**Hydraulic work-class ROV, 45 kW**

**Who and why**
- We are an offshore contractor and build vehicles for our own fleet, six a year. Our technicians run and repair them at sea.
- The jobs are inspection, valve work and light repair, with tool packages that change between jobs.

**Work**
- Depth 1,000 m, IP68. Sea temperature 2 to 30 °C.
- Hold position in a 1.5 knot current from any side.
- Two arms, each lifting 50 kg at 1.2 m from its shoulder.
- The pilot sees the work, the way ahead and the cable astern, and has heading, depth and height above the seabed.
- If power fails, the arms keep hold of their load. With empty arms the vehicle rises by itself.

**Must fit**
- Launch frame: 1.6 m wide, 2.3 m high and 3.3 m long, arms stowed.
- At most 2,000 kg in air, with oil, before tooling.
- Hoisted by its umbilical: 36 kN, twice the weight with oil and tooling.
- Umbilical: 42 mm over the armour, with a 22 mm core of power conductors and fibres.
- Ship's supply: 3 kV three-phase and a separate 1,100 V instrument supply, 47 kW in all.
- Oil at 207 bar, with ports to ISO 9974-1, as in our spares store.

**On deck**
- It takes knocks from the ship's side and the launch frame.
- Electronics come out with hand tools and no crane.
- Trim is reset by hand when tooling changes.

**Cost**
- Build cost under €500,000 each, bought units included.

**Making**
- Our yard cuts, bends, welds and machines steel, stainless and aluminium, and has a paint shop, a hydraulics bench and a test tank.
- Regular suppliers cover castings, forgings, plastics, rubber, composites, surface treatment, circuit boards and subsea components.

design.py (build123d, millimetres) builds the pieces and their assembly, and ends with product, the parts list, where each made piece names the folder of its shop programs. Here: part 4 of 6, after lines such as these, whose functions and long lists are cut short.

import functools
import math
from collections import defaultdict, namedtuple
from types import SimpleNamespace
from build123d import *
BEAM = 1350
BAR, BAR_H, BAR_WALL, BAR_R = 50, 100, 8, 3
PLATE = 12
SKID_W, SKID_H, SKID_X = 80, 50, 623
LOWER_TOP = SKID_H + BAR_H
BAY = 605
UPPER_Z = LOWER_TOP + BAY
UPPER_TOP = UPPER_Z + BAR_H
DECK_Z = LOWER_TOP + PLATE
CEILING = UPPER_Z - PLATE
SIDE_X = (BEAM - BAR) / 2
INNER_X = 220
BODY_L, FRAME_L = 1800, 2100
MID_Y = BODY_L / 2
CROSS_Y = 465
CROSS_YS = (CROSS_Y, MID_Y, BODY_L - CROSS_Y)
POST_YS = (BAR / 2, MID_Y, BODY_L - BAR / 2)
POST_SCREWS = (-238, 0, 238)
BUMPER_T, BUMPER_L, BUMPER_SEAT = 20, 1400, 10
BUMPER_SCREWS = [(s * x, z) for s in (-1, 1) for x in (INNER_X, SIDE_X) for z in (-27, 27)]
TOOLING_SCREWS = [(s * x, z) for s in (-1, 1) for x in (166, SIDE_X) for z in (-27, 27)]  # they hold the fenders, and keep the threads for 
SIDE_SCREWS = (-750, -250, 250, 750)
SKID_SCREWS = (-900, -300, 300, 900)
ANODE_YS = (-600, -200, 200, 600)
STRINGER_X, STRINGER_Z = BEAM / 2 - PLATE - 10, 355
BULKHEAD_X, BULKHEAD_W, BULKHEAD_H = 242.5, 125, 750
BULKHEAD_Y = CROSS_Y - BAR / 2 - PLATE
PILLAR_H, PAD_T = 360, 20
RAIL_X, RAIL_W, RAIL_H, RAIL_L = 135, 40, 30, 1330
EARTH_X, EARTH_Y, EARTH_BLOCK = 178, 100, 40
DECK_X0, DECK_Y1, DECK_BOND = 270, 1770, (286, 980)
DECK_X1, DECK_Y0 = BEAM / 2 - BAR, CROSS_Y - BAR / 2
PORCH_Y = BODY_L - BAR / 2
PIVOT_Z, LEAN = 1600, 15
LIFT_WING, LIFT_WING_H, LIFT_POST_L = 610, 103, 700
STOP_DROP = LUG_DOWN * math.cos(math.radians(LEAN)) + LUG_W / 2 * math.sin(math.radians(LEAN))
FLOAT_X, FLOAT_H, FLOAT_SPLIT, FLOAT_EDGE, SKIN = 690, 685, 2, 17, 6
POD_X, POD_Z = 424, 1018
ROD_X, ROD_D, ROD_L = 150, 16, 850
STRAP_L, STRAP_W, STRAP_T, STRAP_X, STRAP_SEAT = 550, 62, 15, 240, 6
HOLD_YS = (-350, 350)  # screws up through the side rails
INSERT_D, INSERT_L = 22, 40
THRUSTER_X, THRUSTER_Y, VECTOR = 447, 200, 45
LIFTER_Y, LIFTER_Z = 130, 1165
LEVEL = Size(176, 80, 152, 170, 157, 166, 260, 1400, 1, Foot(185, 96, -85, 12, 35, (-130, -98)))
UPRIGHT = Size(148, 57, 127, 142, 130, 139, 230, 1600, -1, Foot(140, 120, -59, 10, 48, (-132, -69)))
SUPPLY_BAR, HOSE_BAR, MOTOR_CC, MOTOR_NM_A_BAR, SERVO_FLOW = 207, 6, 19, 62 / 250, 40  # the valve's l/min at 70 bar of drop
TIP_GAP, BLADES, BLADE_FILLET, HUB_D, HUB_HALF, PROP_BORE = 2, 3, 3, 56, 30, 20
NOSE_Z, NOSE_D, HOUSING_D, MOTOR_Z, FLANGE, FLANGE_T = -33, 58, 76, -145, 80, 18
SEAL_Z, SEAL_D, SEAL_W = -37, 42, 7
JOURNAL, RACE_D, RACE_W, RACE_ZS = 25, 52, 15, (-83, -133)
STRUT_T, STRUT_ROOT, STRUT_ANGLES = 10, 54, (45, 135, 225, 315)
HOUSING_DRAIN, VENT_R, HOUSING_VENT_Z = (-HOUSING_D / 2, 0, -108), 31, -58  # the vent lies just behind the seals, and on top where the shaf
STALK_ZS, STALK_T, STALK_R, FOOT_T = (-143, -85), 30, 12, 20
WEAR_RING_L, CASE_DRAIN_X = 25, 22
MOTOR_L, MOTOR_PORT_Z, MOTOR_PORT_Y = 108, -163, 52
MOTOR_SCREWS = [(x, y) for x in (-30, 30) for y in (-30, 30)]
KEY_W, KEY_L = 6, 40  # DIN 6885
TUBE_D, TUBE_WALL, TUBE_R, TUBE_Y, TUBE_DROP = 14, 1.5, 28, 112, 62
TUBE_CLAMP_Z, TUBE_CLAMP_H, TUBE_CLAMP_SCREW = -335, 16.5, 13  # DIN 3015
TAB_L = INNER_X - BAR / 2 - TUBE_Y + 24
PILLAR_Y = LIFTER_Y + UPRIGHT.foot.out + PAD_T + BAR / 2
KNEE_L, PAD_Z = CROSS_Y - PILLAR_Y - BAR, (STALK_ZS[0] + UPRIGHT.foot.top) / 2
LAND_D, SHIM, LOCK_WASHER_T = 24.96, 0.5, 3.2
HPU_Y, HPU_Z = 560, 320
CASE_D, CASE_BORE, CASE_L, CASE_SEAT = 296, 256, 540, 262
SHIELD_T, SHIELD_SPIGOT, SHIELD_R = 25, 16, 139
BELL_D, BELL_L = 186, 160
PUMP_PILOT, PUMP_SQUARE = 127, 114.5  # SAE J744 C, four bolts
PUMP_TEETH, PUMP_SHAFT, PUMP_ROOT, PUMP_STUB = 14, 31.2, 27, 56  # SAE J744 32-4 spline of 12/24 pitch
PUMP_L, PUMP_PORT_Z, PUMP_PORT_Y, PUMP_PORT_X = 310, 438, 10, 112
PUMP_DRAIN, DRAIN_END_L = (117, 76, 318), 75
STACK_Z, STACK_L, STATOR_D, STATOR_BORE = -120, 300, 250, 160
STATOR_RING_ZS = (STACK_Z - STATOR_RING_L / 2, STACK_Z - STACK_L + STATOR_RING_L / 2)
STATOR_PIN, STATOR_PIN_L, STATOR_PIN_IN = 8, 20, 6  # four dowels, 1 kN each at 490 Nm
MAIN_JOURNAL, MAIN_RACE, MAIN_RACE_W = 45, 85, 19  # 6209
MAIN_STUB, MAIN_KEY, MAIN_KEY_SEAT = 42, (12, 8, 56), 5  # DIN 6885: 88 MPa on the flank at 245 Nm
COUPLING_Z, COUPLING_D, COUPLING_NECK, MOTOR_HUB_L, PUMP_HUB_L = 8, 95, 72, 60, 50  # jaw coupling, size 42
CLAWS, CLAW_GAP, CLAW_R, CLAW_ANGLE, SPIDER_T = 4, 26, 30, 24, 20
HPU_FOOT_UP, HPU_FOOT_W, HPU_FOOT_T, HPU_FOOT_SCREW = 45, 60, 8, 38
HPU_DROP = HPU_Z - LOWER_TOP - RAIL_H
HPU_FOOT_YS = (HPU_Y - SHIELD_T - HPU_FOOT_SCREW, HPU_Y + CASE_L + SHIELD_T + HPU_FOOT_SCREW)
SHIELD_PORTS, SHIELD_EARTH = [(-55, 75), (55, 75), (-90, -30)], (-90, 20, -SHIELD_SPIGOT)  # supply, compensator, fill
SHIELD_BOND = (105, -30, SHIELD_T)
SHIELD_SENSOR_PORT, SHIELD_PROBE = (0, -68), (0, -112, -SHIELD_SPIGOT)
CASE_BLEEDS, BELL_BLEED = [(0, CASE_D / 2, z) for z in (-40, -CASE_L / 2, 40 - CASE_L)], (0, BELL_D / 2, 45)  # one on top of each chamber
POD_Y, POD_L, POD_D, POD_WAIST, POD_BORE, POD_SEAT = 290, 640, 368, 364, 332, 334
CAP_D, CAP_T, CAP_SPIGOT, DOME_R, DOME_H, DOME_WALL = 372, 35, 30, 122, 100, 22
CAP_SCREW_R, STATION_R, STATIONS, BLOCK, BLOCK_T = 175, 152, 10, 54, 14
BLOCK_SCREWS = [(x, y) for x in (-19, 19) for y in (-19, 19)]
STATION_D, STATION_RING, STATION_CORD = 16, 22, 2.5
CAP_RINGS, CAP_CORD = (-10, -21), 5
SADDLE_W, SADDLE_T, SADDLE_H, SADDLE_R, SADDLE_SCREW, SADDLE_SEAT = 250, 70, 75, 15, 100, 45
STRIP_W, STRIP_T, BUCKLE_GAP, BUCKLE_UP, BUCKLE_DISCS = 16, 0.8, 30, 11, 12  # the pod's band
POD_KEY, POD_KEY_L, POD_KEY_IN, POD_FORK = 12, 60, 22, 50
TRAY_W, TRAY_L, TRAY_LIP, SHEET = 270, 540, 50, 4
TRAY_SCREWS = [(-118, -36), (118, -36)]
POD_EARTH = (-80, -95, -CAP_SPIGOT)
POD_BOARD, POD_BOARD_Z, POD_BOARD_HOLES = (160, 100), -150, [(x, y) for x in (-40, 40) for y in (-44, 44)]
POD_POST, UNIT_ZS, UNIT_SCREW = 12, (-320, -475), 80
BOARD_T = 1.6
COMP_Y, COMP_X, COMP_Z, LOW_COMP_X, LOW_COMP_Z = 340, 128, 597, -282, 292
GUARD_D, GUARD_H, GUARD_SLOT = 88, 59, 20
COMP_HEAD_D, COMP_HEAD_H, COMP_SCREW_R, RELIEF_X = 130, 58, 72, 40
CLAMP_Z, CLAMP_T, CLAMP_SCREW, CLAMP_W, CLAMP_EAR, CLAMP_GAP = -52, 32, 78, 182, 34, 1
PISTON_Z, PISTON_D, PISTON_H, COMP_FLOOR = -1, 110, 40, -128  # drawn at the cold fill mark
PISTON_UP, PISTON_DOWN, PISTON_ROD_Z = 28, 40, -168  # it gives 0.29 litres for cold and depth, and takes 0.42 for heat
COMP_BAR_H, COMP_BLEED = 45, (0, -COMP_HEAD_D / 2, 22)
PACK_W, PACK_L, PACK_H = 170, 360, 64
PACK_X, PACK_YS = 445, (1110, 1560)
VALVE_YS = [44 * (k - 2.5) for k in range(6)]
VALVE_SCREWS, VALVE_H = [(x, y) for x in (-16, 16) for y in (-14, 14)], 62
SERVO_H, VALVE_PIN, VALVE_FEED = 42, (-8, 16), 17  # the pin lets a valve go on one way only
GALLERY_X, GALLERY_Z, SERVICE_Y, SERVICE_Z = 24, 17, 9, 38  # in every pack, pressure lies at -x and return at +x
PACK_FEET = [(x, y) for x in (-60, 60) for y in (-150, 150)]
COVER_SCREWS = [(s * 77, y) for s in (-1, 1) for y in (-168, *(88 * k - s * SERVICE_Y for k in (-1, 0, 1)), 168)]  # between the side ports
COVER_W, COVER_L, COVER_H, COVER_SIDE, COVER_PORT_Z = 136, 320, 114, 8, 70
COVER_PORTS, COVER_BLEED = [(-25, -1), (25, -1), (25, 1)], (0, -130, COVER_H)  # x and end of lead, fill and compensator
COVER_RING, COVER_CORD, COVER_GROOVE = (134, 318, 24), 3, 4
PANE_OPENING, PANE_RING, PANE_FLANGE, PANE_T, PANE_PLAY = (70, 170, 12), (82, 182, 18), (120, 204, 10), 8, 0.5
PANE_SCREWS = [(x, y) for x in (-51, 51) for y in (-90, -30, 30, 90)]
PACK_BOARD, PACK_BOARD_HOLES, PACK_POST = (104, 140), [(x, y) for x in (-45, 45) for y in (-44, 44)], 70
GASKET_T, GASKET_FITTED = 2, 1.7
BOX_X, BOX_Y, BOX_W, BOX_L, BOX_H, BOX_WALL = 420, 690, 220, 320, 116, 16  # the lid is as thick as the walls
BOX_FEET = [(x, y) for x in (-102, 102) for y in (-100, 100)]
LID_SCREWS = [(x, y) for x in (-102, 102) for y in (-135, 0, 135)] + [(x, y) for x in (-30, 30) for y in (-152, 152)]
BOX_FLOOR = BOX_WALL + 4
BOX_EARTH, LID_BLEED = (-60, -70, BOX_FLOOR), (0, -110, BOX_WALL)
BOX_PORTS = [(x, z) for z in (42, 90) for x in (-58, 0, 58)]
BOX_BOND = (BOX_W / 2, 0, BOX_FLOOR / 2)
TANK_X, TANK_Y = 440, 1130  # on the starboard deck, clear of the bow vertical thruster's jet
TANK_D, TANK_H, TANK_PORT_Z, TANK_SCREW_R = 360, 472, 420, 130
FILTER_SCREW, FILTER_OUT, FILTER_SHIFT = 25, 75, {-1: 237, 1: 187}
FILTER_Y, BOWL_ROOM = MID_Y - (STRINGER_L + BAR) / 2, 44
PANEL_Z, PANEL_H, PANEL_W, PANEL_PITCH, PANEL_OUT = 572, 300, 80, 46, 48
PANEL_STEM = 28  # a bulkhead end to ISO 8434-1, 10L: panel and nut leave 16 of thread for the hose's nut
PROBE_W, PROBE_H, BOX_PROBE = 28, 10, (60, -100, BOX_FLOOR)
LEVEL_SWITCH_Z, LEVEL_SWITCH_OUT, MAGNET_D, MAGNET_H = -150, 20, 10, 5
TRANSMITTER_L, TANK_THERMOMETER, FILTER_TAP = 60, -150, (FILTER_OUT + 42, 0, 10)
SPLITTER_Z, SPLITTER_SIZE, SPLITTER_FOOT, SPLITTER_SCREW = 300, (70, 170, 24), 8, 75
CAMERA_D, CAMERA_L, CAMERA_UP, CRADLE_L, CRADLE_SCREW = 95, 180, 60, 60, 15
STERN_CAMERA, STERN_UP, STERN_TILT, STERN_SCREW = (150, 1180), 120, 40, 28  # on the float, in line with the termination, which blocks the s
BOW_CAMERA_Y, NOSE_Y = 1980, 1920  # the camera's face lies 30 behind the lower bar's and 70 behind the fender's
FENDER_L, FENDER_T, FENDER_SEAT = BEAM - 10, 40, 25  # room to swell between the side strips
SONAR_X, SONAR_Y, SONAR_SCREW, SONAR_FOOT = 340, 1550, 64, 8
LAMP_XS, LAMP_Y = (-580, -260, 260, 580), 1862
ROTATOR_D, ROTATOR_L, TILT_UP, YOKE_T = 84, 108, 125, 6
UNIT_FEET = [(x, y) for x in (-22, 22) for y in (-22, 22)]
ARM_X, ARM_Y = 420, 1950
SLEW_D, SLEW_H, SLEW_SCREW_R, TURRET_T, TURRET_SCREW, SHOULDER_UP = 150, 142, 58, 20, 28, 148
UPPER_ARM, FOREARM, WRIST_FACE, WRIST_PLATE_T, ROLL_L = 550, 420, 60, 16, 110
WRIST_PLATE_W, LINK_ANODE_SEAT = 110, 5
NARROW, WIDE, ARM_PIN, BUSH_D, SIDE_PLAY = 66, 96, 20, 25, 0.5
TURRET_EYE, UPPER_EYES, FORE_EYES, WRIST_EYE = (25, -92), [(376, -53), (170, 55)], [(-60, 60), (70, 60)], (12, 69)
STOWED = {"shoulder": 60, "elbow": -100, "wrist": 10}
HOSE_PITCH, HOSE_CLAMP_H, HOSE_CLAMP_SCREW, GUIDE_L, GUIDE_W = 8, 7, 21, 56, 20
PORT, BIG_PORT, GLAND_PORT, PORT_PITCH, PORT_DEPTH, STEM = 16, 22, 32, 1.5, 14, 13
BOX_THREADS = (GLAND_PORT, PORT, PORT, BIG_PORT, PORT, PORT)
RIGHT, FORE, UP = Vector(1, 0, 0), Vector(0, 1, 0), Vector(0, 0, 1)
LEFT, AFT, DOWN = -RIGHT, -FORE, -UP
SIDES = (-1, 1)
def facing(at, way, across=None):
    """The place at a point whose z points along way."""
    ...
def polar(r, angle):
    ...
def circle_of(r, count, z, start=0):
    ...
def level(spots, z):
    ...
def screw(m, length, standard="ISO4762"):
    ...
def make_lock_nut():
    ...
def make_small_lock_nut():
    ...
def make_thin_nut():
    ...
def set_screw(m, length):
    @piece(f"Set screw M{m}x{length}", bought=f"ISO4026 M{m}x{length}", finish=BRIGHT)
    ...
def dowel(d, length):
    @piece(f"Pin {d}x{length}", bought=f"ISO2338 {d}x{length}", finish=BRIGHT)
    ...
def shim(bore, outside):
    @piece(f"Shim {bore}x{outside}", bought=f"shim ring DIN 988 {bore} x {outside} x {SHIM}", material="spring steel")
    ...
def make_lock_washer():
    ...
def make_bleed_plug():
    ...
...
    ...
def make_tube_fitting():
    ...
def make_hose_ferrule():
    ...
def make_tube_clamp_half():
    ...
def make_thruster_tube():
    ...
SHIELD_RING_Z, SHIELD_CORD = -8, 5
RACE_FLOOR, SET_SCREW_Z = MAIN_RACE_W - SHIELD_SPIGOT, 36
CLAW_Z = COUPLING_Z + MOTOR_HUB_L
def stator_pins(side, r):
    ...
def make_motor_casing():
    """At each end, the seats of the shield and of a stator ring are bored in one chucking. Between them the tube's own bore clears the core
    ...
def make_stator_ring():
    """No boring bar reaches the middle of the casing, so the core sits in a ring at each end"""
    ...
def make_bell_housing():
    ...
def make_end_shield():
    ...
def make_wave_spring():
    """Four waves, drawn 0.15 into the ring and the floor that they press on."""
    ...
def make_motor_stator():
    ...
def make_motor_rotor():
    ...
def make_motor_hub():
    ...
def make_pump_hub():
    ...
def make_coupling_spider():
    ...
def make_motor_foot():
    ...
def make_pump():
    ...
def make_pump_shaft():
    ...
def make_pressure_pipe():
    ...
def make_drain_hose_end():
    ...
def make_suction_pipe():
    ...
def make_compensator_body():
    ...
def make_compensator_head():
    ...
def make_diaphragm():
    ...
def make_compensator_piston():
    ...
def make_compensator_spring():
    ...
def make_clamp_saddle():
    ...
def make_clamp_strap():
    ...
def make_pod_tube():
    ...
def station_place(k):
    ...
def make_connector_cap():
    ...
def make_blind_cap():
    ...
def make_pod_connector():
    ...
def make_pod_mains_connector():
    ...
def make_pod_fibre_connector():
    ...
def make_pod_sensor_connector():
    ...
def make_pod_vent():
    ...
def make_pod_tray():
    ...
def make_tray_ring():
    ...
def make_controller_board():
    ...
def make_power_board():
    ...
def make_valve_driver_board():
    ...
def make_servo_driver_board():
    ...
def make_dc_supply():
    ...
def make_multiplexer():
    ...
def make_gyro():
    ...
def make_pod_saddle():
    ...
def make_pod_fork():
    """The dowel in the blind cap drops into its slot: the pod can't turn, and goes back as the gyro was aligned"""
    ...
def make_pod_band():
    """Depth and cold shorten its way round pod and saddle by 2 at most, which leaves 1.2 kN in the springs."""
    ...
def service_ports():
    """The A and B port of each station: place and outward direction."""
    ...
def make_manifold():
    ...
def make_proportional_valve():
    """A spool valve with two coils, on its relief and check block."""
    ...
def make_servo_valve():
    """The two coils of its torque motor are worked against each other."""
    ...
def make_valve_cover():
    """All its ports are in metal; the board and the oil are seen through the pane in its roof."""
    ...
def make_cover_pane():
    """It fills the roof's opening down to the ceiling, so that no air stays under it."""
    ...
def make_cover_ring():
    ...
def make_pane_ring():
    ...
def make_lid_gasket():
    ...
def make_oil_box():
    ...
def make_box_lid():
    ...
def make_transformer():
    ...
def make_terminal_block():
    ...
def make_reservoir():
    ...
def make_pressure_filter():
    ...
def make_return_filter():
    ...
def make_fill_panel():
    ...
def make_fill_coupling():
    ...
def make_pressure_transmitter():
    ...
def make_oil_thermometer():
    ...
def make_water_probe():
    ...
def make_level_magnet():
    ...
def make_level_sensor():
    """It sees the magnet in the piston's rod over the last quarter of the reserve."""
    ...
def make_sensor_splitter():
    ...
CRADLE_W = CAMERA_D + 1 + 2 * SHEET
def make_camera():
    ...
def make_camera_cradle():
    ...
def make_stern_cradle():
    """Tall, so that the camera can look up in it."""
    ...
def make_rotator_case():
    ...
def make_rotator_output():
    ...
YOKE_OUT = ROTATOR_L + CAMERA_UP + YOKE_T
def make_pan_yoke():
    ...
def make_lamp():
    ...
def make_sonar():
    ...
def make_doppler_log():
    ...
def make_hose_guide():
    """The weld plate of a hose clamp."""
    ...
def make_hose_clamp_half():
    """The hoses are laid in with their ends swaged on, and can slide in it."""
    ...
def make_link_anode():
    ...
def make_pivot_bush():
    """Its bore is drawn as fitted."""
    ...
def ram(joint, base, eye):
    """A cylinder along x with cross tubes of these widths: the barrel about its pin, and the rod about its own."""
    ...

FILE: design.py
# ======================================================================== places and order of assembly

PLACES, BODIES = defaultdict(list), defaultdict(list, frame=[])
JOINS, JOINTS, DRIVES, LOOPS, STOPS, SPRINGS, SLINGS, TOOLS = ([] for _ in range(8))
HERE = Location()
FLIP_X, FLIP_Y, ABOUT = Rot(180, 0, 0), Rot(0, 180, 0), Rot(0, 0, 180)
LOOKS_AFT = Rot(90, 0, 0)
SIDE_NAME, END_NAME = {-1: "port", 1: "starboard"}, {-1: "stern", 1: "bow"}


def listed(v):
    return [round(c, 4) + 0 for c in v]


class Group:
    """What is built in one place. Places and ways are given in the group's own frame."""

    def __init__(self, name, at=HERE, body="frame"):
        self.name, self.at, self.body, self.steps = name, at, body, []

    def point(self, *xyz):
        return listed(spot(self.at, *xyz))

    def way(self, v):
        return listed(spot(self.at, *v) - self.at.position)

    def enter(self, make, at, body=None):
        PLACES[make.title].append(self.at * at)
        BODIES[body or self.body].append(name := f"{make.title}-{len(PLACES[make.title])}")
        return name

    def step(self, names, way, travel, words):
        if "path" in words:
            words["path"] = [self.way(move) for move in words["path"]]
        self.steps.append({"put": names, **({"from": self.way(way), "travel": travel} if way else {}), **words})

    def put(self, make, at=HERE, way=None, travel=80, body=None, **words):
        """One copy, or a list of copies that come the same way."""
        names = [self.enter(make, one, body) for one in (at if isinstance(at, list) else [at])]
        self.step(names, way, travel, words)
        return names if isinstance(at, list) else names[0]

    def unit(self, fixed, moving, at, body, way=None, travel=80, moving_at=None, fixed_body=None):
        """The fixed and the moving part of a bought unit."""
        names = [self.enter(fixed, at, fixed_body), self.enter(moving, moving_at or at, body)]
        self.step(names, way, travel, {})
        return names

    def screws(self, m, length, spots, way, body=None, standard="ISO4762", then=None):
        """Screws whose heads bear at these spots and look along way; then is the rest of a crooked way in."""
        make, places = screw(m, length, standard), [facing(at, way) for at in spots]
        return self.put(make, places, body=body, path=[way * (length + 1), *(then if isinstance(then, list) else [then])]) if then else self.put(make, places, way, length + 5, body)

    def screws_on_washers(self, m, length, spots, way, then=None):
        """The same, each on a washer."""
        places = [facing(at, way) for at in spots]
        self.put(washer(m), places, path=[way * (length + 1), *then]) if then else self.put(washer(m), places, way, 30)
        self.screws(m, length, [Vector(at) + way * WASHERS[m][2] for at in spots], way, then=then)

    def fittings(self, make, spots, way, across=None):
        return self.put(make, [facing(at, way, across) for at in spots], way, STEM + 10)

    def mount(self, group, way=None, travel=80, **words):
        """Puts in a group that was built aside; way is given in this group's frame."""
        self.steps.append({"group": group.name, "steps": group.steps})
        self.step([f"@{group.name}"], way, travel, words)


def join(how, one, *others):
    JOINS.extend([one, other, how] for other in others)


def hinge(name, on, moves, place, **words):
    """A hinge about the z of a place."""
    JOINTS.append({"name": name, "type": "hinge", "on": on, "moves": moves, "at": listed(place.position), "axis": listed(place.z_axis.direction), **words})


rov = Group("vehicle")
COMPS = [Pos(-COMP_X, COMP_Y, COMP_Z), Pos(COMP_X, COMP_Y, COMP_Z), Pos(LOW_COMP_X, COMP_Y, LOW_COMP_Z)]


def weld_frame():
    """MIG fillets all round; the lower frame stays bare, posts and upper frame are painted after welding."""
    low, high = SKID_H + BAR_H / 2, UPPER_Z + BAR_H / 2
    turn = {-1: ABOUT, 1: HERE}
    stern = rov.put(make_lower_end_bar, Pos(0, BAR / 2, low))
    rails = {s: rov.put(make_lower_side_rail, Pos(s * SIDE_X, FRAME_L / 2, low) * turn[s], UP, 120) for s in SIDES}
    bow = rov.put(make_lower_end_bar, Pos(0, FRAME_L - BAR / 2, low) * ABOUT, FORE)
    ribs = rov.put(make_lower_cross_member, [Pos(0, y, low) for y in (*CROSS_YS, PORCH_Y)], UP, 120)
    for s in SIDES:
        join("weld", rails[s], stern, bow, *ribs)
    clocking = {(-1, 0): 180, (1, 0): -90, (-1, 1): 90, (1, 1): -90, (-1, 2): 90, (1, 2): 0}
    posts = {(s, k): rov.put(make_post, Pos(s * SIDE_X, POST_YS[k], LOWER_TOP + BAY / 2) * Rot(0, 0, a), UP) for (s, k), a in clocking.items()}
    for (s, k), post in posts.items():
        join("weld", post, rails[s] if k else stern)
    for s in SIDES:
        for k in (0, 1):
            stringer = rov.put(make_stringer, Pos(s * (STRINGER_X + PLATE / 2), (POST_YS[k] + POST_YS[k + 1]) / 2, STRINGER_Z), RIGHT * s)
            join("weld", stringer, posts[s, k], posts[s, k + 1])
    ends = {e: rov.put(make_upper_end_bar, Pos(0, POST_YS[e + 1], UPPER_Z + BAR / 2) * turn[-e], UP) for e in SIDES}
    blocks = {(e, s * x): rov.put(make_rail_block, Pos(s * x, POST_YS[e + 1], UPPER_TOP - BAR / 2) * turn[-e], UP) for e in SIDES for s in SIDES for x in (INNER_X, SIDE_X)}
    for (e, x), block in blocks.items():
        join("weld", block, ends[e])
    tops = {s: rov.put(make_upper_side_rail, Pos(s * SIDE_X, MID_Y, high) * turn[s], UP, 120) for s in SIDES}
    beams = rov.put(make_upper_cross_member, [Pos(0, y, UPPER_Z + BAR / 2) for y in CROSS_YS], UP, 120)
    for s in SIDES:
        join("weld", tops[s], posts[s, 1], *ends.values(), *beams, *(blocks[e, s * SIDE_X] for e in SIDES))
        join("weld", ends[s], posts[-1, s + 1], posts[1, s + 1])
    column = rov.put(make_lift_post, Pos(0, MID_Y, UPPER_Z + BAR + LIFT_POST_L / 2), UP)
    lift = [rov.put(make_lift_plate, Pos(0, MID_Y + s * (BAR + PLATE) / 2 + PLATE / 2, PIVOT_Z) * LOOKS_AFT, UP, PIVOT_Z) for s in SIDES]
    stop = rov.put(make_lean_stop, Pos(0, MID_Y, PIVOT_Z - STOP_DROP - 15), RIGHT, 150)
    for plate in lift:
        join("weld", plate, ribs[1], beams[1], column, stop)
    for fork in rov.put(make_pod_fork, [Pos(s * POD_X, MID_Y + BAR / 2, UPPER_Z + BAR - PLATE) for s in SIDES], UP):
        join("weld", fork, lift[1])
    bulkheads = rov.put(make_bulkhead_plate, [Pos(s * BULKHEAD_X, BULKHEAD_Y + PLATE / 2, SKID_H + BULKHEAD_H / 2) for s in SIDES], AFT)
    for plate in bulkheads:
        join("weld", plate, ribs[0], beams[0])
    for s in SIDES:
        inner = rov.put(make_inner_rail, Pos(s * INNER_X, MID_Y, UPPER_TOP - BAR / 2), UP)
        join("weld", inner, *(blocks[e, s * INNER_X] for e in SIDES), *beams)
        for e in SIDES:
            middle = (s * (INNER_X - BAR / 2 - TAB_L / 2), MID_Y + e * (MID_Y - LIFTER_Y - TUBE_CLAMP_H - PLATE / 2), LIFTER_Z + TUBE_CLAMP_Z)
            join("weld", inner, rov.put(make_clamp_tab, Pos(middle) * Rot(0, 0, -90 * s), UP))
    tray = rov.put(make_pump_tray, Pos(0, (BAR + BULKHEAD_Y) / 2, LOWER_TOP - PLATE), UP)
    join("weld", tray, stern, *bulkheads)
    for s in SIDES:
        join("weld", rov.put(make_motor_rail, Pos(s * RAIL_X, (RAIL_L + BAR) / 2, LOWER_TOP + RAIL_H / 2), UP), tray, *ribs[:3])
        join("weld", rov.put(make_earth_block, Pos(s * EARTH_X, EARTH_Y + EARTH_BLOCK / 2, LOWER_TOP + EARTH_BLOCK / 2), UP), tray)
        join("weld", rov.put(make_side_deck, Pos(0, 0, LOWER_TOP + PLATE / 2) * {-1: FLIP_Y, 1: HERE}[s], UP), *ribs)
    bar = rov.put(make_compensator_bar, Pos(0, BULKHEAD_Y - PLATE / 2, COMP_Z + CLAMP_Z), AFT)
    short = rov.put(make_short_bar, Pos(LOW_COMP_X, BULKHEAD_Y - PLATE / 2, LOW_COMP_Z + CLAMP_Z), AFT)
    saddles = rov.put(make_clamp_saddle, [at * Pos(0, 0, CLAMP_Z - CLAMP_T / 2) for at in COMPS], AFT)
    join("weld", bar, *bulkheads, *saddles[:2])
    join("weld", short, bulkheads[0], saddles[2])
    join("weld", rov.put(make_porch_plate, Pos(0, ARM_Y, LOWER_TOP), FORE, 400), bow, ribs[3], *rails.values())
    for e in SIDES:
        end = Pos(0, MID_Y + e * MID_Y) * turn[-e]
        plate = rov.put({-1: make_stern_plate, 1: make_brow_plate}[e], end * Pos(0, 0, CEILING), DOWN, 30)
        join("weld", plate, ends[e], beams[e + 1])
        pillar = rov.put(make_pillar, end * Pos(0, PILLAR_Y, UPPER_Z + PILLAR_H / 2), UP)
        join("weld", pillar, plate, rov.put(make_pillar_pad, end * Pos(0, PILLAR_Y - (BAR + PAD_T) / 2, LIFTER_Z + PAD_Z), FORE * e))
        join("weld", rov.put(make_pillar_knee, end * Pos(0, (PILLAR_Y + CROSS_Y) / 2, UPPER_Z + BAR / 2), UP), pillar, plate, beams[e + 1])
        for s in SIDES:
            corner = end * Pos(0, 0, CEILING + PLATE / 2) * (FLIP_Y if s == e else HERE)
            join("weld", rov.put(make_thruster_plate, corner, DOWN, 30), tops[s], beams[e + 1])
    return stop, saddles


def fit_skids():
    for s in SIDES:
        rov.put(make_skid, Pos(s * SKID_X, FRAME_L / 2, SKID_H / 2) * (ABOUT if s < 0 else HERE), DOWN)
        rov.screws_on_washers(8, 35, [(s * SIDE_X, FRAME_L / 2 + y, SKID_H - 25) for y in SKID_SCREWS], DOWN)
        spots = [Vector(s * BEAM / 2, FRAME_L / 2 + y, SKID_H + BAR_H / 2) for y in ANODE_YS]
        rov.put(make_anode, [facing(at, RIGHT * s) for at in spots], RIGHT * s)
        rov.screws(8, 20, [at + RIGHT * s * BUMPER_SEAT for at in spots], RIGHT * s)
    rov.screws(10, 20, [(s * EARTH_X, EARTH_Y, LOWER_TOP + EARTH_BLOCK / 2) for s in SIDES], AFT, standard="ISO4017")


HPU = Pos(0, HPU_Y, HPU_Z) * LOOKS_AFT
FAR_SHIELD = Pos(0, 0, -CASE_L) * FLIP_Y


def fit_water_probe(group, at):
    way = at.z_axis.direction
    group.put(make_water_probe, at, way, 30)
    group.screws_on_washers(6, 20, [spot(at, 0, 0, PROBE_H)], way)


def fit_power_unit():
    unit, rotor = Group("power unit", HPU), Group("rotor", HPU, "pump drive")
    rings = bearing("Motor bearing", "ball bearing 6209", MAIN_JOURNAL, MAIN_RACE, MAIN_RACE_W, 420)
    shaft = rotor.put(make_motor_rotor)
    for z, way in ((-SHIELD_SPIGOT, UP), (SHIELD_SPIGOT - CASE_L - MAIN_RACE_W, DOWN)):
        join("press", shaft, rotor.unit(rings[1], rings[0], Pos(0, 0, z), "pump drive", way, 130, fixed_body="frame")[1])
    rotor.put(key(*MAIN_KEY, "steel C45"), Pos(MAIN_STUB / 2 - MAIN_KEY_SEAT, 0, COUPLING_Z + MOTOR_HUB_L / 2), RIGHT, 20)
    casing = unit.put(make_motor_casing)
    core = Group("stator", HPU)
    stator = core.put(make_motor_stator)
    # Shrunk in at 120 C, until the aft ring lies on its shoulder. The dowels hold the core at any heat, and it has an earth lead.
    for group, z, way in zip((core, unit), STATOR_RING_ZS, (UP, DOWN)):
        join("press", group.put(make_stator_ring, Pos(0, 0, z), way, 170), casing, stator)
    unit.mount(core, UP, CASE_L)
    for s in SIDES:
        unit.put(dowel(STATOR_PIN, STATOR_PIN_L), [facing(at, RIGHT * s) for at in stator_pins(s, STATOR_D / 2 - STATOR_PIN_IN)], RIGHT * s, 30)
        unit.fittings(make_dowel_plug, stator_pins(s, CASE_D / 2), RIGHT * s)
    unit.fittings(make_bleed_plug, CASE_BLEEDS, FORE)
    unit.mount(rotor, UP, CASE_L + 20)
    for name, make, at, way in (("bell housing", make_bell_housing, HERE, UP), ("end shield", make_end_shield, FAR_SHIELD, DOWN)):
        shield = Group(name, HPU * at)
        shield.put(make)
        shield.put(o_ring(254, SHIELD_CORD), Pos(0, 0, SHIELD_RING_Z), DOWN, 20)
        if way == DOWN:
            shield.put(make_wave_spring, Pos(0, 0, RACE_FLOOR), DOWN, 30)
            shield.screws_on_washers(6, 12, [SHIELD_BOND], UP)
            shield.screws_on_washers(6, 12, [SHIELD_EARTH], DOWN)
            shield.fittings(make_motor_connector, level(SHIELD_PORTS[:1], SHIELD_T), UP)
            shield.fittings(adaptor(PORT), level(SHIELD_PORTS[1:], SHIELD_T), UP)
            shield.fittings(make_sensor_connector, level([SHIELD_SENSOR_PORT], SHIELD_T), UP)
            fit_water_probe(shield, Pos(SHIELD_PROBE) * FLIP_Y)
        else:
            shield.fittings(make_bleed_plug, [BELL_BLEED], FORE)
        unit.mount(shield, way, 170)
        bolts = circle_of(SHIELD_R, 6, SHIELD_T)
        unit.screws(8, 40, [spot(at, *b) for b in bolts[:4]], way)
        unit.put(make_motor_foot, at * Pos(0, -HPU_DROP, SHIELD_T) * LOOKS_AFT * FLIP_Y, way)
        unit.screws(8, 50, [spot(at, x, y, z + HPU_FOOT_T) for x, y, z in bolts[4:]], way)
    join("press", shaft, unit.put(make_motor_hub, Pos(0, 0, CLAW_Z), UP, BELL_L, "pump drive"))  # it goes on warm
    unit.put(make_coupling_spider, Pos(0, 0, CLAW_Z + (CLAW_GAP - SPIDER_T) / 2), UP, BELL_L, "pump drive")
    pump = Group("pump", HPU)
    pump.unit(make_pump, make_pump_shaft, HERE, "pump drive")
    pump.put(make_pump_hub, Pos(0, 0, CLAW_Z + CLAW_GAP), DOWN, 60, "pump drive")
    pump.put(set_screw(8, 20), facing((PUMP_SHAFT / 2 + 20, 0, CLAW_Z + CLAW_GAP + SET_SCREW_Z), RIGHT), RIGHT, 30, "pump drive")
    pump.put(o_ring(134, 3), Pos(0, 0, BELL_L + 0.9), DOWN, 90)
    unit.mount(pump, UP, 100)
    for x, y, z in circle_of(PUMP_SQUARE / math.sqrt(2), 4, BELL_L + 16, 45):
        unit.screws(12, 35, [(x, y, z)], UP, standard="ISO4017", then=Vector(3 * x, 3 * y, 0))
    rov.mount(unit, path=[(0, 0, 2), (0, -1300, 0)])
    for s in SIDES:
        for y in HPU_FOOT_YS:
            rov.screws(12, 30, [(s * RAIL_X, y, LOWER_TOP + RAIL_H + HPU_FOOT_T)], UP, then=RIGHT * s * 480)
    for s, make in ((-1, make_pressure_pipe), (1, make_suction_pipe)):
        rov.put(make, facing(spot(HPU, s * PUMP_PORT_X, PUMP_PORT_Y, PUMP_PORT_Z), RIGHT * s), RIGHT * s, 30)
    hinge("pump", "frame", "pump drive", HPU)
    DRIVES.append({"joint": "pump", "by": [stator, shaft], "rated": 245, "peak": 490, "speed": 10500})


def fit_board(group, make, at, holes, post):
    """A board on its posts; at is the place of their feet."""
    way = spot(at, 0, 0, 1) - at.position
    group.put(spacer(post), [at * Pos(x, y) for x, y in holes], way, 15)
    group.put(make, at * Pos(0, 0, post), way, 20)
    group.screws(3, 6, [spot(at, x, y, post + BOARD_T) for x, y in holes], way)


PACKS = {"thruster": Pos(-PACK_X, PACK_YS[0], DECK_Z), "port": Pos(-PACK_X, PACK_YS[1], DECK_Z), "starboard": Pos(PACK_X, PACK_YS[1], DECK_Z)}


# The elbows at the ends of the pressure and the return gallery: how far each leans from upright, toward +x. The port pack's aft end is plugged.
GALLERY_LEANS = {("thruster", -1): (-30, 30), ("thruster", 1): (0, 60), ("starboard", -1): (-75, 30), ("starboard", 1): (-90, -40), ("port", 1): (40, 90)}


def gallery_way(name, s, end):
    up, across = polar(1, GALLERY_LEANS[name, end][s > 0])
    return Vector(across, 0, up)


def fit_valve_pack(name):
    """The filter feeds the thruster pack; the starboard arm's pack hangs on that, and the port arm's on the starboard's."""
    pack = Group(f"{name} valve pack", PACKS[name])
    valve, high, driver = (make_servo_valve, SERVO_H, make_servo_driver_board) if name == "thruster" else (make_proportional_valve, VALVE_H, make_valve_driver_board)
    pack.put(make_manifold)
    pack.put(valve, [Pos(0, y, PACK_H) for y in VALVE_YS], UP)
    pack.screws(4, high + 8, [(x, at + y, PACK_H + high) for at in VALVE_YS for x, y in VALVE_SCREWS], UP)
    fit_board(pack, driver, Pos(0, 0, PACK_H), PACK_BOARD_HOLES, PACK_POST)
    pack.put(make_cover_ring, Pos(0, 0, PACK_H - 0.3 * COVER_CORD), UP, 100)
    pack.put(make_valve_cover, Pos(0, 0, PACK_H), UP, 110)
    pack.screws_on_washers(6, 25, level(COVER_SCREWS, PACK_H + PLATE), UP)
    pack.put(make_pane_ring, Pos(0, 0, PACK_H + COVER_H - 0.3 * COVER_CORD), UP, 20)
    pack.put(make_cover_pane, Pos(0, 0, PACK_H + COVER_H), UP, 30)
    pack.screws_on_washers(5, 16, level(PANE_SCREWS, PACK_H + COVER_H + PANE_T), UP)
    for (x, end), make in zip(COVER_PORTS, (make_bulkhead_connector, adaptor(PORT) if name == "starboard" else plug(PORT), adaptor(PORT))):
        pack.fittings(make, [(x, end * COVER_L / 2, PACK_H + COVER_PORT_Z)], FORE * end)
    pack.fittings(make_relief_valve, [Vector(COVER_BLEED) + UP * PACK_H], UP)
    for k, s in enumerate(SIDES):
        pack.fittings((elbow if (name, s) == ("thruster", -1) else adaptor)(PORT), [station[k][0] for station in service_ports()], RIGHT * s, UP)
        for e in SIDES:
            mouth = [(s * GALLERY_X, e * PACK_L / 2, GALLERY_Z)]
            if (name, e) in GALLERY_LEANS:
                pack.fittings(elbow(BIG_PORT), mouth, FORE * e, gallery_way(name, s, e))
            else:
                pack.fittings(plug(BIG_PORT), mouth, FORE * e)
    rov.mount(pack, path=[UP * 15, FORE * (FRAME_L + PACK_L - pack.at.position.Y)])
    rov.screws(8, 25, [spot(pack.at, x, y, -PLATE) for x, y in PACK_FEET], DOWN)


BOXES = {"termination": Pos(-BOX_X, BOX_Y, DECK_Z), "transformer": Pos(BOX_X, BOX_Y, DECK_Z)}
BOX_SENSOR_PORTS = {"termination": 2, "transformer": 1}


def fit_box(name, content, fittings, side):
    """The last port takes the compensator's hose; those without a fitting are plugged."""
    box, lid = Group(f"{name} box", BOXES[name]), BOX_H + GASKET_FITTED
    box.put(make_oil_box)
    box.put(content, Pos(0, 45, BOX_FLOOR), UP, 120)
    box.screws(6, 20, [(0, 45 + s * 20, BOX_FLOOR + 10) for s in SIDES], UP)
    box.screws_on_washers(6, 12, [BOX_EARTH], UP)
    fit_water_probe(box, Pos(BOX_PROBE))
    if name == "termination":
        box.screws_on_washers(6, 12, [BOX_BOND], RIGHT)
    box.put(make_lid_gasket, Pos(0, 0, BOX_H), UP, 20)
    box.put(make_box_lid, Pos(0, 0, lid), UP, 20)
    box.screws(6, 30, level(LID_SCREWS, lid + BOX_WALL), UP)
    box.fittings(plug(PORT), [Vector(LID_BLEED) + UP * lid], UP)
    for k, (x, z) in enumerate(BOX_PORTS):
        box.fittings({**fittings, BOX_SENSOR_PORTS[name]: make_sensor_connector, 5: adaptor(PORT)}.get(k, plug(BOX_THREADS[k])), [(x, -BOX_L / 2, z)], AFT)
    rov.mount(box, path=[(0, 0, 260), (side * 400, 0, 0)])
    rov.screws(8, 25, [spot(box.at, x, y, -PLATE) for x, y in BOX_FEET], DOWN)


FILTERS = {s: Pos(s * STRINGER_X, FILTER_Y + FILTER_SHIFT[s], STRINGER_Z) * (ABOUT if s > 0 else HERE) for s in SIDES}
TANK = Pos(TANK_X, TANK_Y, DECK_Z)
FRAME_BOND = (-DECK_BOND[0], DECK_BOND[1], DECK_Z)
THERMOMETER = TANK * Rot(0, 0, TANK_THERMOMETER) * facing((TANK_D / 2 + 4, 0, TANK_PORT_Z), RIGHT)
TRANSMITTER = FILTERS[-1] * facing(FILTER_TAP, RIGHT)
SPLITTER = facing((BULKHEAD_X, BULKHEAD_Y + PLATE, SPLITTER_Z), FORE, LEFT)
PANEL = Location(Plane(origin=(DECK_X1, MID_Y - BAR / 2, PANEL_Z), x_dir=AFT, z_dir=RIGHT))


def fit_oil_system():
    rov.fittings(make_drain_hose_end, [spot(HPU, *PUMP_DRAIN)], UP)
    over_the_stringer = [FORE * 60, UP * 250, RIGHT * 500]
    rov.put(make_sensor_splitter, SPLITTER, path=over_the_stringer)
    rov.screws_on_washers(5, 16, [spot(SPLITTER, 0, s * SPLITTER_SCREW, SPLITTER_FOOT) for s in SIDES], FORE, over_the_stringer)
    rov.put(make_reservoir, TANK, path=[(0, 0, 5), (-20, 1200, 0)])
    rov.screws(8, 25, [spot(TANK, *at) for at in circle_of(TANK_SCREW_R, 4, -PLATE)], DOWN)
    rov.screws_on_washers(6, 12, [FRAME_BOND], UP)
    for name in PACKS:
        fit_valve_pack(name)
    fit_box("termination", make_terminal_block, {0: make_tail_gland, 1: make_supply_connector, 3: make_motor_connector, 4: make_fibre_connector}, -1)
    fit_box("transformer", make_transformer, {2: adaptor(PORT), 3: make_mains_connector, 4: make_supply_connector}, 1)
    for s, make in ((-1, make_pressure_filter), (1, make_return_filter)):
        rov.put(make, FILTERS[s], UP, 250)
        rov.screws(8, 25, [spot(FILTERS[s], -PLATE, k * FILTER_SCREW, 0) for k in SIDES], RIGHT * s)
    for make, at in ((make_oil_thermometer, THERMOMETER), (make_pressure_transmitter, TRANSMITTER)):
        rov.put(make, at, at.z_axis.direction, STEM + 10)
    rov.put(make_fill_panel, PANEL, AFT)
    rov.screws(8, 12, [(SIDE_X, MID_Y - BAR / 2 - SHEET, LOWER_TOP + BAY / 2 + z) for z in POST_SCREWS[1:]], AFT)
    for make, z, way in ((make_fill_coupling, SHEET, RIGHT), (make_thin_nut, 0, LEFT)):  # the lowest two are spare, for tooling
        rov.put(make, [facing(spot(PANEL, PANEL_OUT, PANEL_PITCH * (k - 2.5), z), way) for k in range(6)], way, PANEL_STEM + 5)


LEVEL_SENSOR = facing((0, GUARD_D / 2, LEVEL_SWITCH_Z), FORE, RIGHT)


def fit_compensator(k, saddle):
    """The spring holds the oil above the diaphragm at 0.35 bar over the sea: 0.6 when full, 0.15 when empty. Past full, the relief valve opens at 1 bar."""
    name = f"compensator {k + 1}"
    comp, moving = Group(name, COMPS[k]), f"{name} piston"
    body = comp.put(make_compensator_body)
    spring = comp.put(make_compensator_spring, Pos(0, 0, COMP_FLOOR), UP, 140, moving)
    piston = comp.put(make_compensator_piston, HERE, UP, 180, moving)
    join("press", piston, comp.put(make_level_magnet, Pos(0, 0, PISTON_ROD_Z), DOWN, 40, moving))
    comp.put(make_level_sensor, LEVEL_SENSOR, FORE, 40)
    SLINGS.append([comp.put(make_diaphragm, HERE, UP, 50, moving), "frame", moving])  # its coated fabric rolls; the crown rides on the piston, and lies between piston and head at the upper stop
    head = comp.put(make_compensator_head, HERE, UP, 20)
    comp.screws(5, 20, circle_of(COMP_SCREW_R, 8, 10, 22.5), UP)
    comp.fittings(adaptor(PORT), [(0, 0, COMP_HEAD_H)], UP)
    comp.fittings(make_relief_valve, [(RELIEF_X, 0, COMP_HEAD_H)], UP)
    comp.fittings(make_bleed_plug, [Vector(COMP_BLEED) + AFT * 3], AFT)
    clamp = COMPS[k] * Pos(0, 0, CLAMP_Z - CLAMP_T / 2)
    rov.mount(comp, path=[AFT * 60, UP * 110, AFT * 400] if k == 2 else [UP * 12, AFT * 400])
    strap = rov.put(make_clamp_strap, clamp * ABOUT, AFT, 90)
    rov.screws(8, 55, [spot(clamp, s * CLAMP_SCREW, -CLAMP_EAR, CLAMP_T / 2) for s in SIDES], AFT)
    join("clamp", body, saddle, strap)
    JOINTS.append({"name": name, "type": "slide", "on": "frame", "moves": moving, "at": comp.point(0, 0, COMP_FLOOR - 6), "axis": listed(UP), "range": [-PISTON_DOWN, PISTON_UP], "holds_by": "load"})
    STOPS.extend({"joint": name, "at": end, "between": [piston, other]} for end, other in ((-PISTON_DOWN, body), (PISTON_UP, head)))
    SPRINGS.append({"copy": spring, "from": ["frame", comp.point(0, 0, COMP_FLOOR)], "to": [moving, comp.point(0, 0, PISTON_Z - PISTON_H)]})


THRUSTERS = {f"{END_NAME[e]} {SIDE_NAME[s]}": thruster_place(s, e) for e in SIDES for s in SIDES}
THRUSTERS |= {f"{END_NAME[e]} vertical": facing((0, MID_Y + e * (MID_Y - LIFTER_Y), LIFTER_Z), UP, AFT * e) for e in SIDES}
BLADE_ANGLES = {"stern port": 90, "stern starboard": -15}

def fit_thruster(name):
    upright, at, body = "vertical" in name, THRUSTERS[name], f"{name} rotor"
    size = UPRIGHT if upright else LEVEL
    turned_by = Rot(0, 0, BLADE_ANGLES.get(name, 0))
    unit, spindle, motor = Group(f"{name} thruster", at), Group(f"{name} spindle", at * turned_by, body), Group(f"{name} motor", at)
    rings = bearing("Thruster bearing", "angular contact ball bearing 7205", JOURNAL, RACE_D, RACE_W, 130)
    shaft = spindle.put(make_thruster_shaft)
    for z, way, travel in zip(RACE_ZS, (UP, DOWN), (140, 25)):
        join("press", shaft, spindle.unit(rings[1], rings[0], Pos(0, 0, z), body, way, travel, fixed_body="frame")[1])
    join("glue", shaft, spindle.put(make_wear_ring, Pos(0, 0, -HUB_HALF - WEAR_RING_L), UP, 110))  # on anaerobic sealant; the propeller's nut clamps it
    drive = motor.unit(make_thruster_motor, make_thruster_motor_shaft, HERE, body, moving_at=turned_by)
    motor.put(o_ring(58, 2.5), Pos(0, 0, MOTOR_Z - 0.75), UP, 40)
    tubes = {}
    for s in SIDES:
        ports = [(0, s * MOTOR_PORT_Y, MOTOR_PORT_Z)]
        if upright:
            fitting = motor.fittings(make_tube_fitting, ports, FORE * s)[0]
            tubes[s] = motor.put(make_thruster_tube, Pos(0, 0, MOTOR_PORT_Z) * (ABOUT if s < 0 else HERE), FORE * s, 30)
            join("crimp", fitting, tubes[s])  # the fitting's ferrule bites into the tube
            join("crimp", motor.put(make_hose_ferrule, Pos(0, s * TUBE_Y, MOTOR_PORT_Z - TUBE_DROP), DOWN, 30), tubes[s])
        else:
            motor.fittings(elbow(PORT), ports, FORE * s, LEFT)
    case = unit.put(make_upright_housing if upright else make_level_housing)
    for make, turn in ((make_sea_seal, HERE), (make_shaft_seal, FLIP_X)):
        join("press", case, unit.put(make, Pos(0, 0, SEAL_Z - SEAL_W) * turn, DOWN, 115))
    unit.fittings(make_drain_plug, [HOUSING_DRAIN], LEFT)
    unit.fittings(make_bleed_plug, [(size.vent * VENT_R, 0, HOUSING_VENT_Z)], RIGHT * size.vent)
    unit.mount(spindle, DOWN, 200)
    unit.put(shim(42, RACE_D), Pos(0, 0, RACE_ZS[1] - SHIM), DOWN, 20)  # chosen to take up the bearings' play
    unit.mount(motor, DOWN, 50)
    unit.screws(8, 120, level(MOTOR_SCREWS, MOTOR_Z - MOTOR_L), DOWN)
    unit.put(key(KEY_W, KEY_W, KEY_L), turned_by * Pos(PROP_BORE / 2 - 3.5, 0, 0), spot(turned_by, 1, 0, 0), 15, body)
    unit.put(make_upright_propeller if upright else make_level_propeller, turned_by, UP, 90, body)
    unit.put(make_lock_washer, Pos(0, 0, HUB_HALF), UP, 30, body)
    unit.put(make_cap_nut, Pos(0, 0, HUB_HALF + LOCK_WASHER_T), UP, 25, body)
    unit.put(make_upright_duct if upright else make_level_duct, HERE, UP, 160)
    unit.screws(6, 25, circle_of(size.screw_r, len(STRUT_ANGLES), -size.half - STRUT_T, STRUT_ANGLES[0]), DOWN)
    up_pedestal = Vector(unit.way(RIGHT))
    rov.mount(unit, path=[-up_pedestal * 45, UP * 500] if upright else [(-45 * at.position.X / THRUSTER_X, 0, -10), (0, at.position.Y - MID_Y, 0)])
    if upright:
        for s in SIDES:
            seats = [spot(at, *seat) for seat in foot_screws(size, -FOOT_T) if seat[1] * s > 0]
            rov.screws_on_washers(size.foot.screw, 40, seats, -up_pedestal, [DOWN * 110, Vector(unit.way(FORE * s)) * 110])
    else:
        rov.screws(size.foot.screw, 30, [spot(at, *seat) for seat in foot_screws(size, PLATE)], up_pedestal)
    for place in (at * Pos(0, s * TUBE_Y, TUBE_CLAMP_Z) for s in tubes):  # round the hoses under the tubes
        for turn in (HERE, ABOUT):
            rov.put(make_tube_clamp_half, place * turn, -up_pedestal, 30)
        rov.screws_on_washers(6, 45, [spot(place, -TUBE_CLAMP_H, k * TUBE_CLAMP_SCREW, 0) for k in SIDES], -up_pedestal)
    hinge(f"{name} propeller", "frame", body, at)
    # Rated: what valve and hoses leave of the supply at full speed; peak: at stall. At full pressure the pump's limiter leaves 106 l/min:
    # all four level thrusters at full speed, or both vertical ones (61) and the others at two fifths; the controller scales the orders to that.
    left = SUPPLY_BAR - HOSE_BAR - 70 * (MOTOR_CC * size.rpm / 1000 / SERVO_FLOW) ** 2
    DRIVES.append({"joint": f"{name} propeller", "by": drive, "rated": int(MOTOR_NM_A_BAR * left), "peak": int(MOTOR_NM_A_BAR * SUPPLY_BAR), "speed": 6 * size.rpm})


PODS = {s: Pos(s * POD_X, POD_Y, POD_Z) * LOOKS_AFT for s in SIDES}
STATION_OF = {
    -1: {"starboard pack": 0, "link": 2, "port lamps": 4, "port pack": 5, "mains": 6, "thruster pack": 7, "starboard lamps": 8, "sensors": 9},
    1: {"Doppler log": 0, "fibre": 1, "link": 3, "pilot camera": 5, "bow camera": 6, "stern camera": 7, "pan": 8, "sonar": 9},
}
BLANK_STATION = {-1: 1, 1: 4}
TRAY_TOP = Location(Plane(origin=(0, 0, 0), x_dir=RIGHT, z_dir=FORE))


def fit_pod(s):
    """Power to port, control to starboard. The tray hangs on the connector cap and slides in with it."""
    name, at = f"{SIDE_NAME[s]} pod", PODS[s]
    pod, rack, blind = Group(name, at), Group(f"{name} rack", at), Group(f"{name} blind cap", at * Pos(0, 0, -POD_L) * FLIP_Y)
    rack.put(make_connector_cap)
    join("press", blind.put(make_blind_cap), blind.put(dowel(POD_KEY, POD_KEY_L), facing((0, POD_KEY_IN - CAP_D / 2, CAP_T / 2), AFT), AFT, 30))
    for group in (rack, blind):
        for z in CAP_RINGS:
            group.put(o_ring(326, CAP_CORD), Pos(0, 0, z), DOWN, 40)
    kinds = {STATION_OF[s].get(lead): make for lead, make in (("mains", make_pod_mains_connector), ("fibre", make_pod_fibre_connector), ("sensors", make_pod_sensor_connector))} | {BLANK_STATION[s]: make_pod_vent}
    for k in range(STATIONS):
        gland = Group(f"{name} station {k + 1}", at * station_place(k))
        gland.put(kinds.get(k, make_pod_connector))
        gland.put(o_ring(STATION_RING, STATION_CORD), Pos(0, 0, 0.3 * STATION_CORD), DOWN, 20)
        rack.mount(gland, UP, 120)
    rack.screws(5, 25, [spot(station_place(k), x, y, BLOCK_T) for k in range(STATIONS) for x, y in BLOCK_SCREWS], UP)
    blind.put(make_anode, Pos(0, 0, CAP_T + DOME_H), UP)
    blind.screws(8, 20, [(0, 0, CAP_T + DOME_H + BUMPER_SEAT)], UP)
    rack.screws_on_washers(6, 12, [POD_EARTH], DOWN)
    rack.put(make_pod_tray, Location(Plane(origin=(0, 0, -CAP_SPIGOT), x_dir=DOWN, z_dir=AFT)), DOWN)
    rack.screws(6, 16, level(TRAY_SCREWS, -CAP_SPIGOT - SHEET), DOWN)
    rack.put(make_tray_ring, Pos(0, 0, -CAP_SPIGOT - TRAY_L - 8), DOWN)
    rack.screws_on_washers(6, 22, level(TRAY_SCREWS, -CAP_SPIGOT - TRAY_L - 8), DOWN)
    rack.fittings(make_small_lock_nut, level(TRAY_SCREWS, SHEET - CAP_SPIGOT - TRAY_L), UP)
    fit_board(rack, make_controller_board if s > 0 else make_power_board, Pos(0, 0, POD_BOARD_Z) * TRAY_TOP, POD_BOARD_HOLES, POD_POST)
    for z, make in zip(UNIT_ZS, (make_multiplexer, make_gyro) if s > 0 else (make_dc_supply, make_dc_supply)):
        rack.put(make, Pos(0, 0, z) * TRAY_TOP, FORE)
        rack.screws(6, 12, [(k * UNIT_SCREW, -SHEET, z) for k in SIDES], AFT)
    tube = pod.put(make_pod_tube)
    for group, way, z, travel in ((rack, UP, CAP_T, POD_L), (blind, DOWN, -POD_L - CAP_T, 50)):
        pod.mount(group, way, travel)
        pod.screws(6, 50, circle_of(CAP_SCREW_R, STATIONS // 2, z, 90), way)
    seats = [Pos(s * POD_X, y, POD_Z) * turn * Pos(0, BAR / 2, 0) * LOOKS_AFT for y, turn in zip(CROSS_YS, (ABOUT, HERE))]
    rov.put(make_pod_saddle, seats, UP)
    rov.screws_on_washers(8, 55, [(s * POD_X + k * SADDLE_SCREW, y, UPPER_Z + BAR + SADDLE_SEAT) for y in CROSS_YS[:2] for k in SIDES], UP)
    rov.mount(pod, UP, 100)
    for seat in seats:  # under the saddle's overhang, with the buckle outboard
        band = Pos(spot(seat, 0, 0, (BAR + SADDLE_T) / 2)) * (ABOUT if s < 0 else HERE) * LOOKS_AFT * Pos(0, 0, -STRIP_W / 2)
        join("clamp", rov.put(make_pod_band, band, in_place="wound"), tube)


FLOAT = Pos(0, MID_Y, UPPER_TOP)


def fit_float():
    for s, skin, filling in ((-1, make_port_float, make_port_float_filling), (1, make_starboard_float, make_starboard_float_filling)):
        half = Group(f"{SIDE_NAME[s]} float", FLOAT)
        shell = half.put(skin)
        inserts = [half.put(make_float_insert, facing(at, way), way, INSERT_L + 5) for at, way in insert_spots(s)]
        join("press", shell, *inserts)
        join("glue", half.put(filling, in_place="poured"), *inserts)
        rov.mount(half, UP, 900)
        rov.screws(10, 25, [(s * SIDE_X, MID_Y + y, UPPER_TOP - BAR_WALL) for y in HOLD_YS], DOWN, then=DOWN * 120)
    spots, top = [(s * ROD_X, y) for s in SIDES for y in (CROSS_YS[0], CROSS_YS[2])], UPPER_TOP + FLOAT_H
    rov.put(make_tie_rod, [Pos(at) for at in level(spots, CEILING - 22 + ROD_L)], UP, ROD_L)
    rov.put(make_lock_nut, [facing(at, DOWN) for at in level(spots, CEILING)], DOWN, 25)
    rov.put(make_plate_washer, [Pos(at) for at in level(spots, top)], UP, 40)
    rov.put(make_lock_nut, [Pos(at) for at in level(spots, top + 6)], UP, 30)
    for at, way in insert_spots(1)[:4]:
        middle = spot(FLOAT, 0, *at[1:])
        rov.put(make_strap, facing(middle + way * STRAP_T / 2, way, RIGHT), way)
        rov.screws_on_washers(10, 25, [middle + RIGHT * s * STRAP_X + way * STRAP_SEAT for s in SIDES], way)


def fit_bumpers():
    high, middle, out = UPPER_Z + BAR_H / 2, LOWER_TOP + BAY / 2, (BEAM + BUMPER_T) / 2
    for s in SIDES:
        turn, side = ABOUT if s < 0 else HERE, RIGHT * s
        rov.put(make_side_bumper, Pos(s * out, MID_Y, high) * turn, side)
        rov.screws_on_washers(8, 20, [(s * (BEAM / 2 + BUMPER_SEAT), MID_Y + y, high) for y in SIDE_SCREWS], side)
        rov.put(make_side_strip, [Pos(s * out, y, middle - BAR_H / 2) * turn for y in POST_YS[::2]], side)
        rov.screws_on_washers(8, 20, [(s * (BEAM / 2 + BUMPER_SEAT), y, middle + z) for y in POST_YS[::2] for z in POST_SCREWS], side)
        rov.put(make_stern_strip, Pos(s * SIDE_X, -BUMPER_T / 2, middle), AFT)
        rov.screws_on_washers(8, 20, [(s * SIDE_X, -BUMPER_SEAT, middle + z) for z in POST_SCREWS], AFT)
    for e in SIDES:
        rov.put(make_end_bumper, Pos(0, MID_Y + e * (MID_Y + BUMPER_T / 2), high) * (ABOUT if e > 0 else HERE), FORE * e)
        rov.screws_on_washers(8, 20, [(x, MID_Y + e * (MID_Y + BUMPER_SEAT), high + z) for x, z in BUMPER_SCREWS], FORE * e)
    for e, y in ((-1, 0), (1, FRAME_L)):
        rov.put(make_lower_fender, Pos(0, y + e * FENDER_T / 2, SKID_H + BAR_H / 2) * (ABOUT if e > 0 else HERE), FORE * e)
        rov.screws_on_washers(8, 35, [(x, y + e * FENDER_SEAT, SKID_H + BAR_H / 2 + z) for x, z in TOOLING_SCREWS], FORE * e)


def fit_camera(group, at, length):
    """A camera in its cradle, whose base is at z = 0 of the place; it looks along that place's y."""
    up, across = spot(at, 0, 0, 1) - at.position, spot(at, 1, 0, 0) - at.position
    group.put(make_camera_cradle, at, up)
    group.screws(6, length, [spot(at, 0, s * CRADLE_SCREW, SHEET) for s in SIDES], up)
    camera = group.put(make_camera, at * Pos(0, 0, CAMERA_UP) * Rot(-90, 0, 0), up)
    for s in SIDES:
        group.screws(8, 16, [spot(at, s * CRADLE_W / 2, 0, CAMERA_UP)], across * s)
    return camera


PAN = Pos(0, NOSE_Y, UPPER_Z)  # on top of the brow, above the wash of the bow thrusters
YOKE = PAN * Pos(0, 0, ROTATOR_L)
TILT = facing(spot(YOKE, YOKE_T - YOKE_OUT, 0, TILT_UP), RIGHT, UP)
STERN_EYE, BOW_EYE = Pos(*STERN_CAMERA, UPPER_TOP + FLOAT_H), Pos(0, BOW_CAMERA_Y, DECK_Z)
STERN_VIEW = STERN_EYE * Pos(0, 0, STERN_UP) * Rot(90 - STERN_TILT, 0, 0)  # aft and up, past the termination
LAMPS = [Pos(x, LAMP_Y, CEILING - 55) * ABOUT * LOOKS_AFT for x in LAMP_XS]
SONAR, DOPPLER = Pos(SONAR_X, SONAR_Y, UPPER_TOP + FLOAT_H) * Rot(0, 0, -90), Pos(0, NOSE_Y, LOWER_TOP) * FLIP_Y * Rot(0, 0, 90)


def fit_sensors():
    rov.put(make_sonar, SONAR, UP)
    rov.screws(10, 25, [spot(SONAR, s * SONAR_SCREW, 0, SONAR_FOOT) for s in SIDES], UP)
    rov.put(make_stern_cradle, STERN_EYE, UP)
    rov.screws_on_washers(10, 25, [spot(STERN_EYE, s * STERN_SCREW, 0, SHEET) for s in SIDES], UP)
    rov.put(make_camera, STERN_VIEW, UP)
    for s in SIDES:
        rov.screws(8, 16, [spot(STERN_EYE, s * CRADLE_W / 2, 0, STERN_UP)], RIGHT * s)
    rov.put(make_doppler_log, DOPPLER, DOWN)
    rov.screws(6, 25, [(x, NOSE_Y + y, DECK_Z) for x, y in UNIT_FEET], UP)
    fit_camera(rov, BOW_EYE, 16)
    rov.put(make_lamp, LAMPS, DOWN)
    rov.screws(6, 25, [(x + s * CRADLE_SCREW, LAMP_Y, UPPER_Z) for x in LAMP_XS for s in SIDES], UP)
    head = Group("camera head", HERE, "camera yoke")
    pan = head.unit(make_rotator_case, make_rotator_output, PAN, "camera yoke", fixed_body="frame")
    head.put(make_pan_yoke, YOKE, UP)
    head.screws(6, 16, [spot(YOKE, 0, s * CRADLE_SCREW, YOKE_T) for s in SIDES], UP)
    tilt = head.unit(make_rotator_case, make_rotator_output, TILT, "camera", UP)
    head.screws(6, 16, [spot(TILT, x, y, -YOKE_T) for x, y in UNIT_FEET], LEFT)
    head.body = "camera"
    fit_camera(head, TILT * Pos(0, 0, ROTATOR_L) * ABOUT, 16)
    rov.mount(head, FORE, 250)
    rov.screws(6, 25, [(x, NOSE_Y + y, CEILING) for x, y in UNIT_FEET], DOWN)
    for name, on, moves, at, by in (("pan", "frame", "camera yoke", PAN, pan), ("tilt", "camera yoke", "camera", TILT, tilt)):
        hinge(name, on, moves, at, range=[-90, 90])
        DRIVES.append({"joint": name, "by": by, "rated": 20, "peak": 30, "speed": 30, "brake": True})


def arm_places(s):
    """The frames of the stowed arm: slew, turret, the three pitching links, roll actuator and hand."""
    slew = Pos(s * ARM_X, ARM_Y, DECK_Z)
    turret = slew * facing((0, 0, SLEW_H + TURRET_T + SHOULDER_UP), RIGHT, FORE)
    upper = turret * Rot(0, 0, STOWED["shoulder"])
    fore = upper * Pos(UPPER_ARM, 0) * Rot(0, 0, STOWED["elbow"])
    wrist = fore * Pos(FOREARM, 0) * Rot(0, 0, STOWED["wrist"])
    roll = wrist * facing((WRIST_FACE + WRIST_PLATE_T, 0, 0), RIGHT, DOWN)
    return SimpleNamespace(slew=slew, turret=turret, upper=upper, fore=fore, wrist=wrist, roll=roll, hand=roll * Pos(0, 0, ROLL_L))


def ram_place(base, eye, flip):
    """The barrel's place for a cylinder between two pins, and the rod's."""
    at = Location(Plane(origin=base, x_dir=eye - base, z_dir=LEFT if flip else RIGHT))
    return at, at * Pos((eye - base).length, 0)


def arm_rams(at):
    """For each pitching joint: its cylinder, and the places of barrel and rod."""
    return {
        "shoulder": (ram("shoulder", WIDE, NARROW), *ram_place(spot(at.turret, *TURRET_EYE), spot(at.upper, *UPPER_EYES[0]), True)),
        "elbow": (ram("elbow", NARROW, WIDE), *ram_place(spot(at.upper, *UPPER_EYES[1]), spot(at.fore, *FORE_EYES[0]), False)),
        "wrist": (ram("wrist", WIDE, NARROW), *ram_place(spot(at.fore, *FORE_EYES[1]), spot(at.wrist, *WRIST_EYE), False)),
    }


def hose_level(between):
    """How far from a link's middle the hoses lie in its clamps."""
    return between / 2 + 2 * PLATE + HOSE_CLAMP_H


def weld_link(name, at, plate, between, web, web_places, anode_at, bushes=(), guides=()):
    """Two side plates on their webs; the holes are reamed in line after welding. The bushes insulate, so each link has its own anode."""
    link = Group(name, at, name)
    webs, plates = link.put(web, web_places), {}
    for s in SIDES:
        side = link.put(plate, Pos(0, 0, s * (between + PLATE) / 2 - PLATE / 2), UP * s)
        join("weld", side, *webs)
        plates[s] = side
        for x in guides:
            join("weld", side, link.put(make_hose_guide, facing((x, 0, s * (between / 2 + 1.5 * PLATE)), UP * s, RIGHT), UP * s))
    for s, side in plates.items():
        if bushes:
            join("press", side, *link.put(make_pivot_bush, [facing((x, 0, s * (between / 2 + PLATE)), UP * s) for x in bushes], UP * s, 25))
        if guides:
            clamps = [facing((x, 0, s * hose_level(between)), UP * s, RIGHT) for x in guides]
            for turn in (FLIP_X, HERE):
                link.put(make_hose_clamp_half, [clamp * turn for clamp in clamps], UP * s, 20)
            link.screws_on_washers(6, 25, [spot(clamp, 0, k * HOSE_CLAMP_SCREW, HOSE_CLAMP_H) for clamp in clamps for k in SIDES], UP * s)
    link.put(make_link_anode, anode_at, anode_at.z_axis.direction, 30)
    link.screws(6, 16, [spot(anode_at, 0, 0, LINK_ANODE_SEAT)], anode_at.z_axis.direction)
    return link
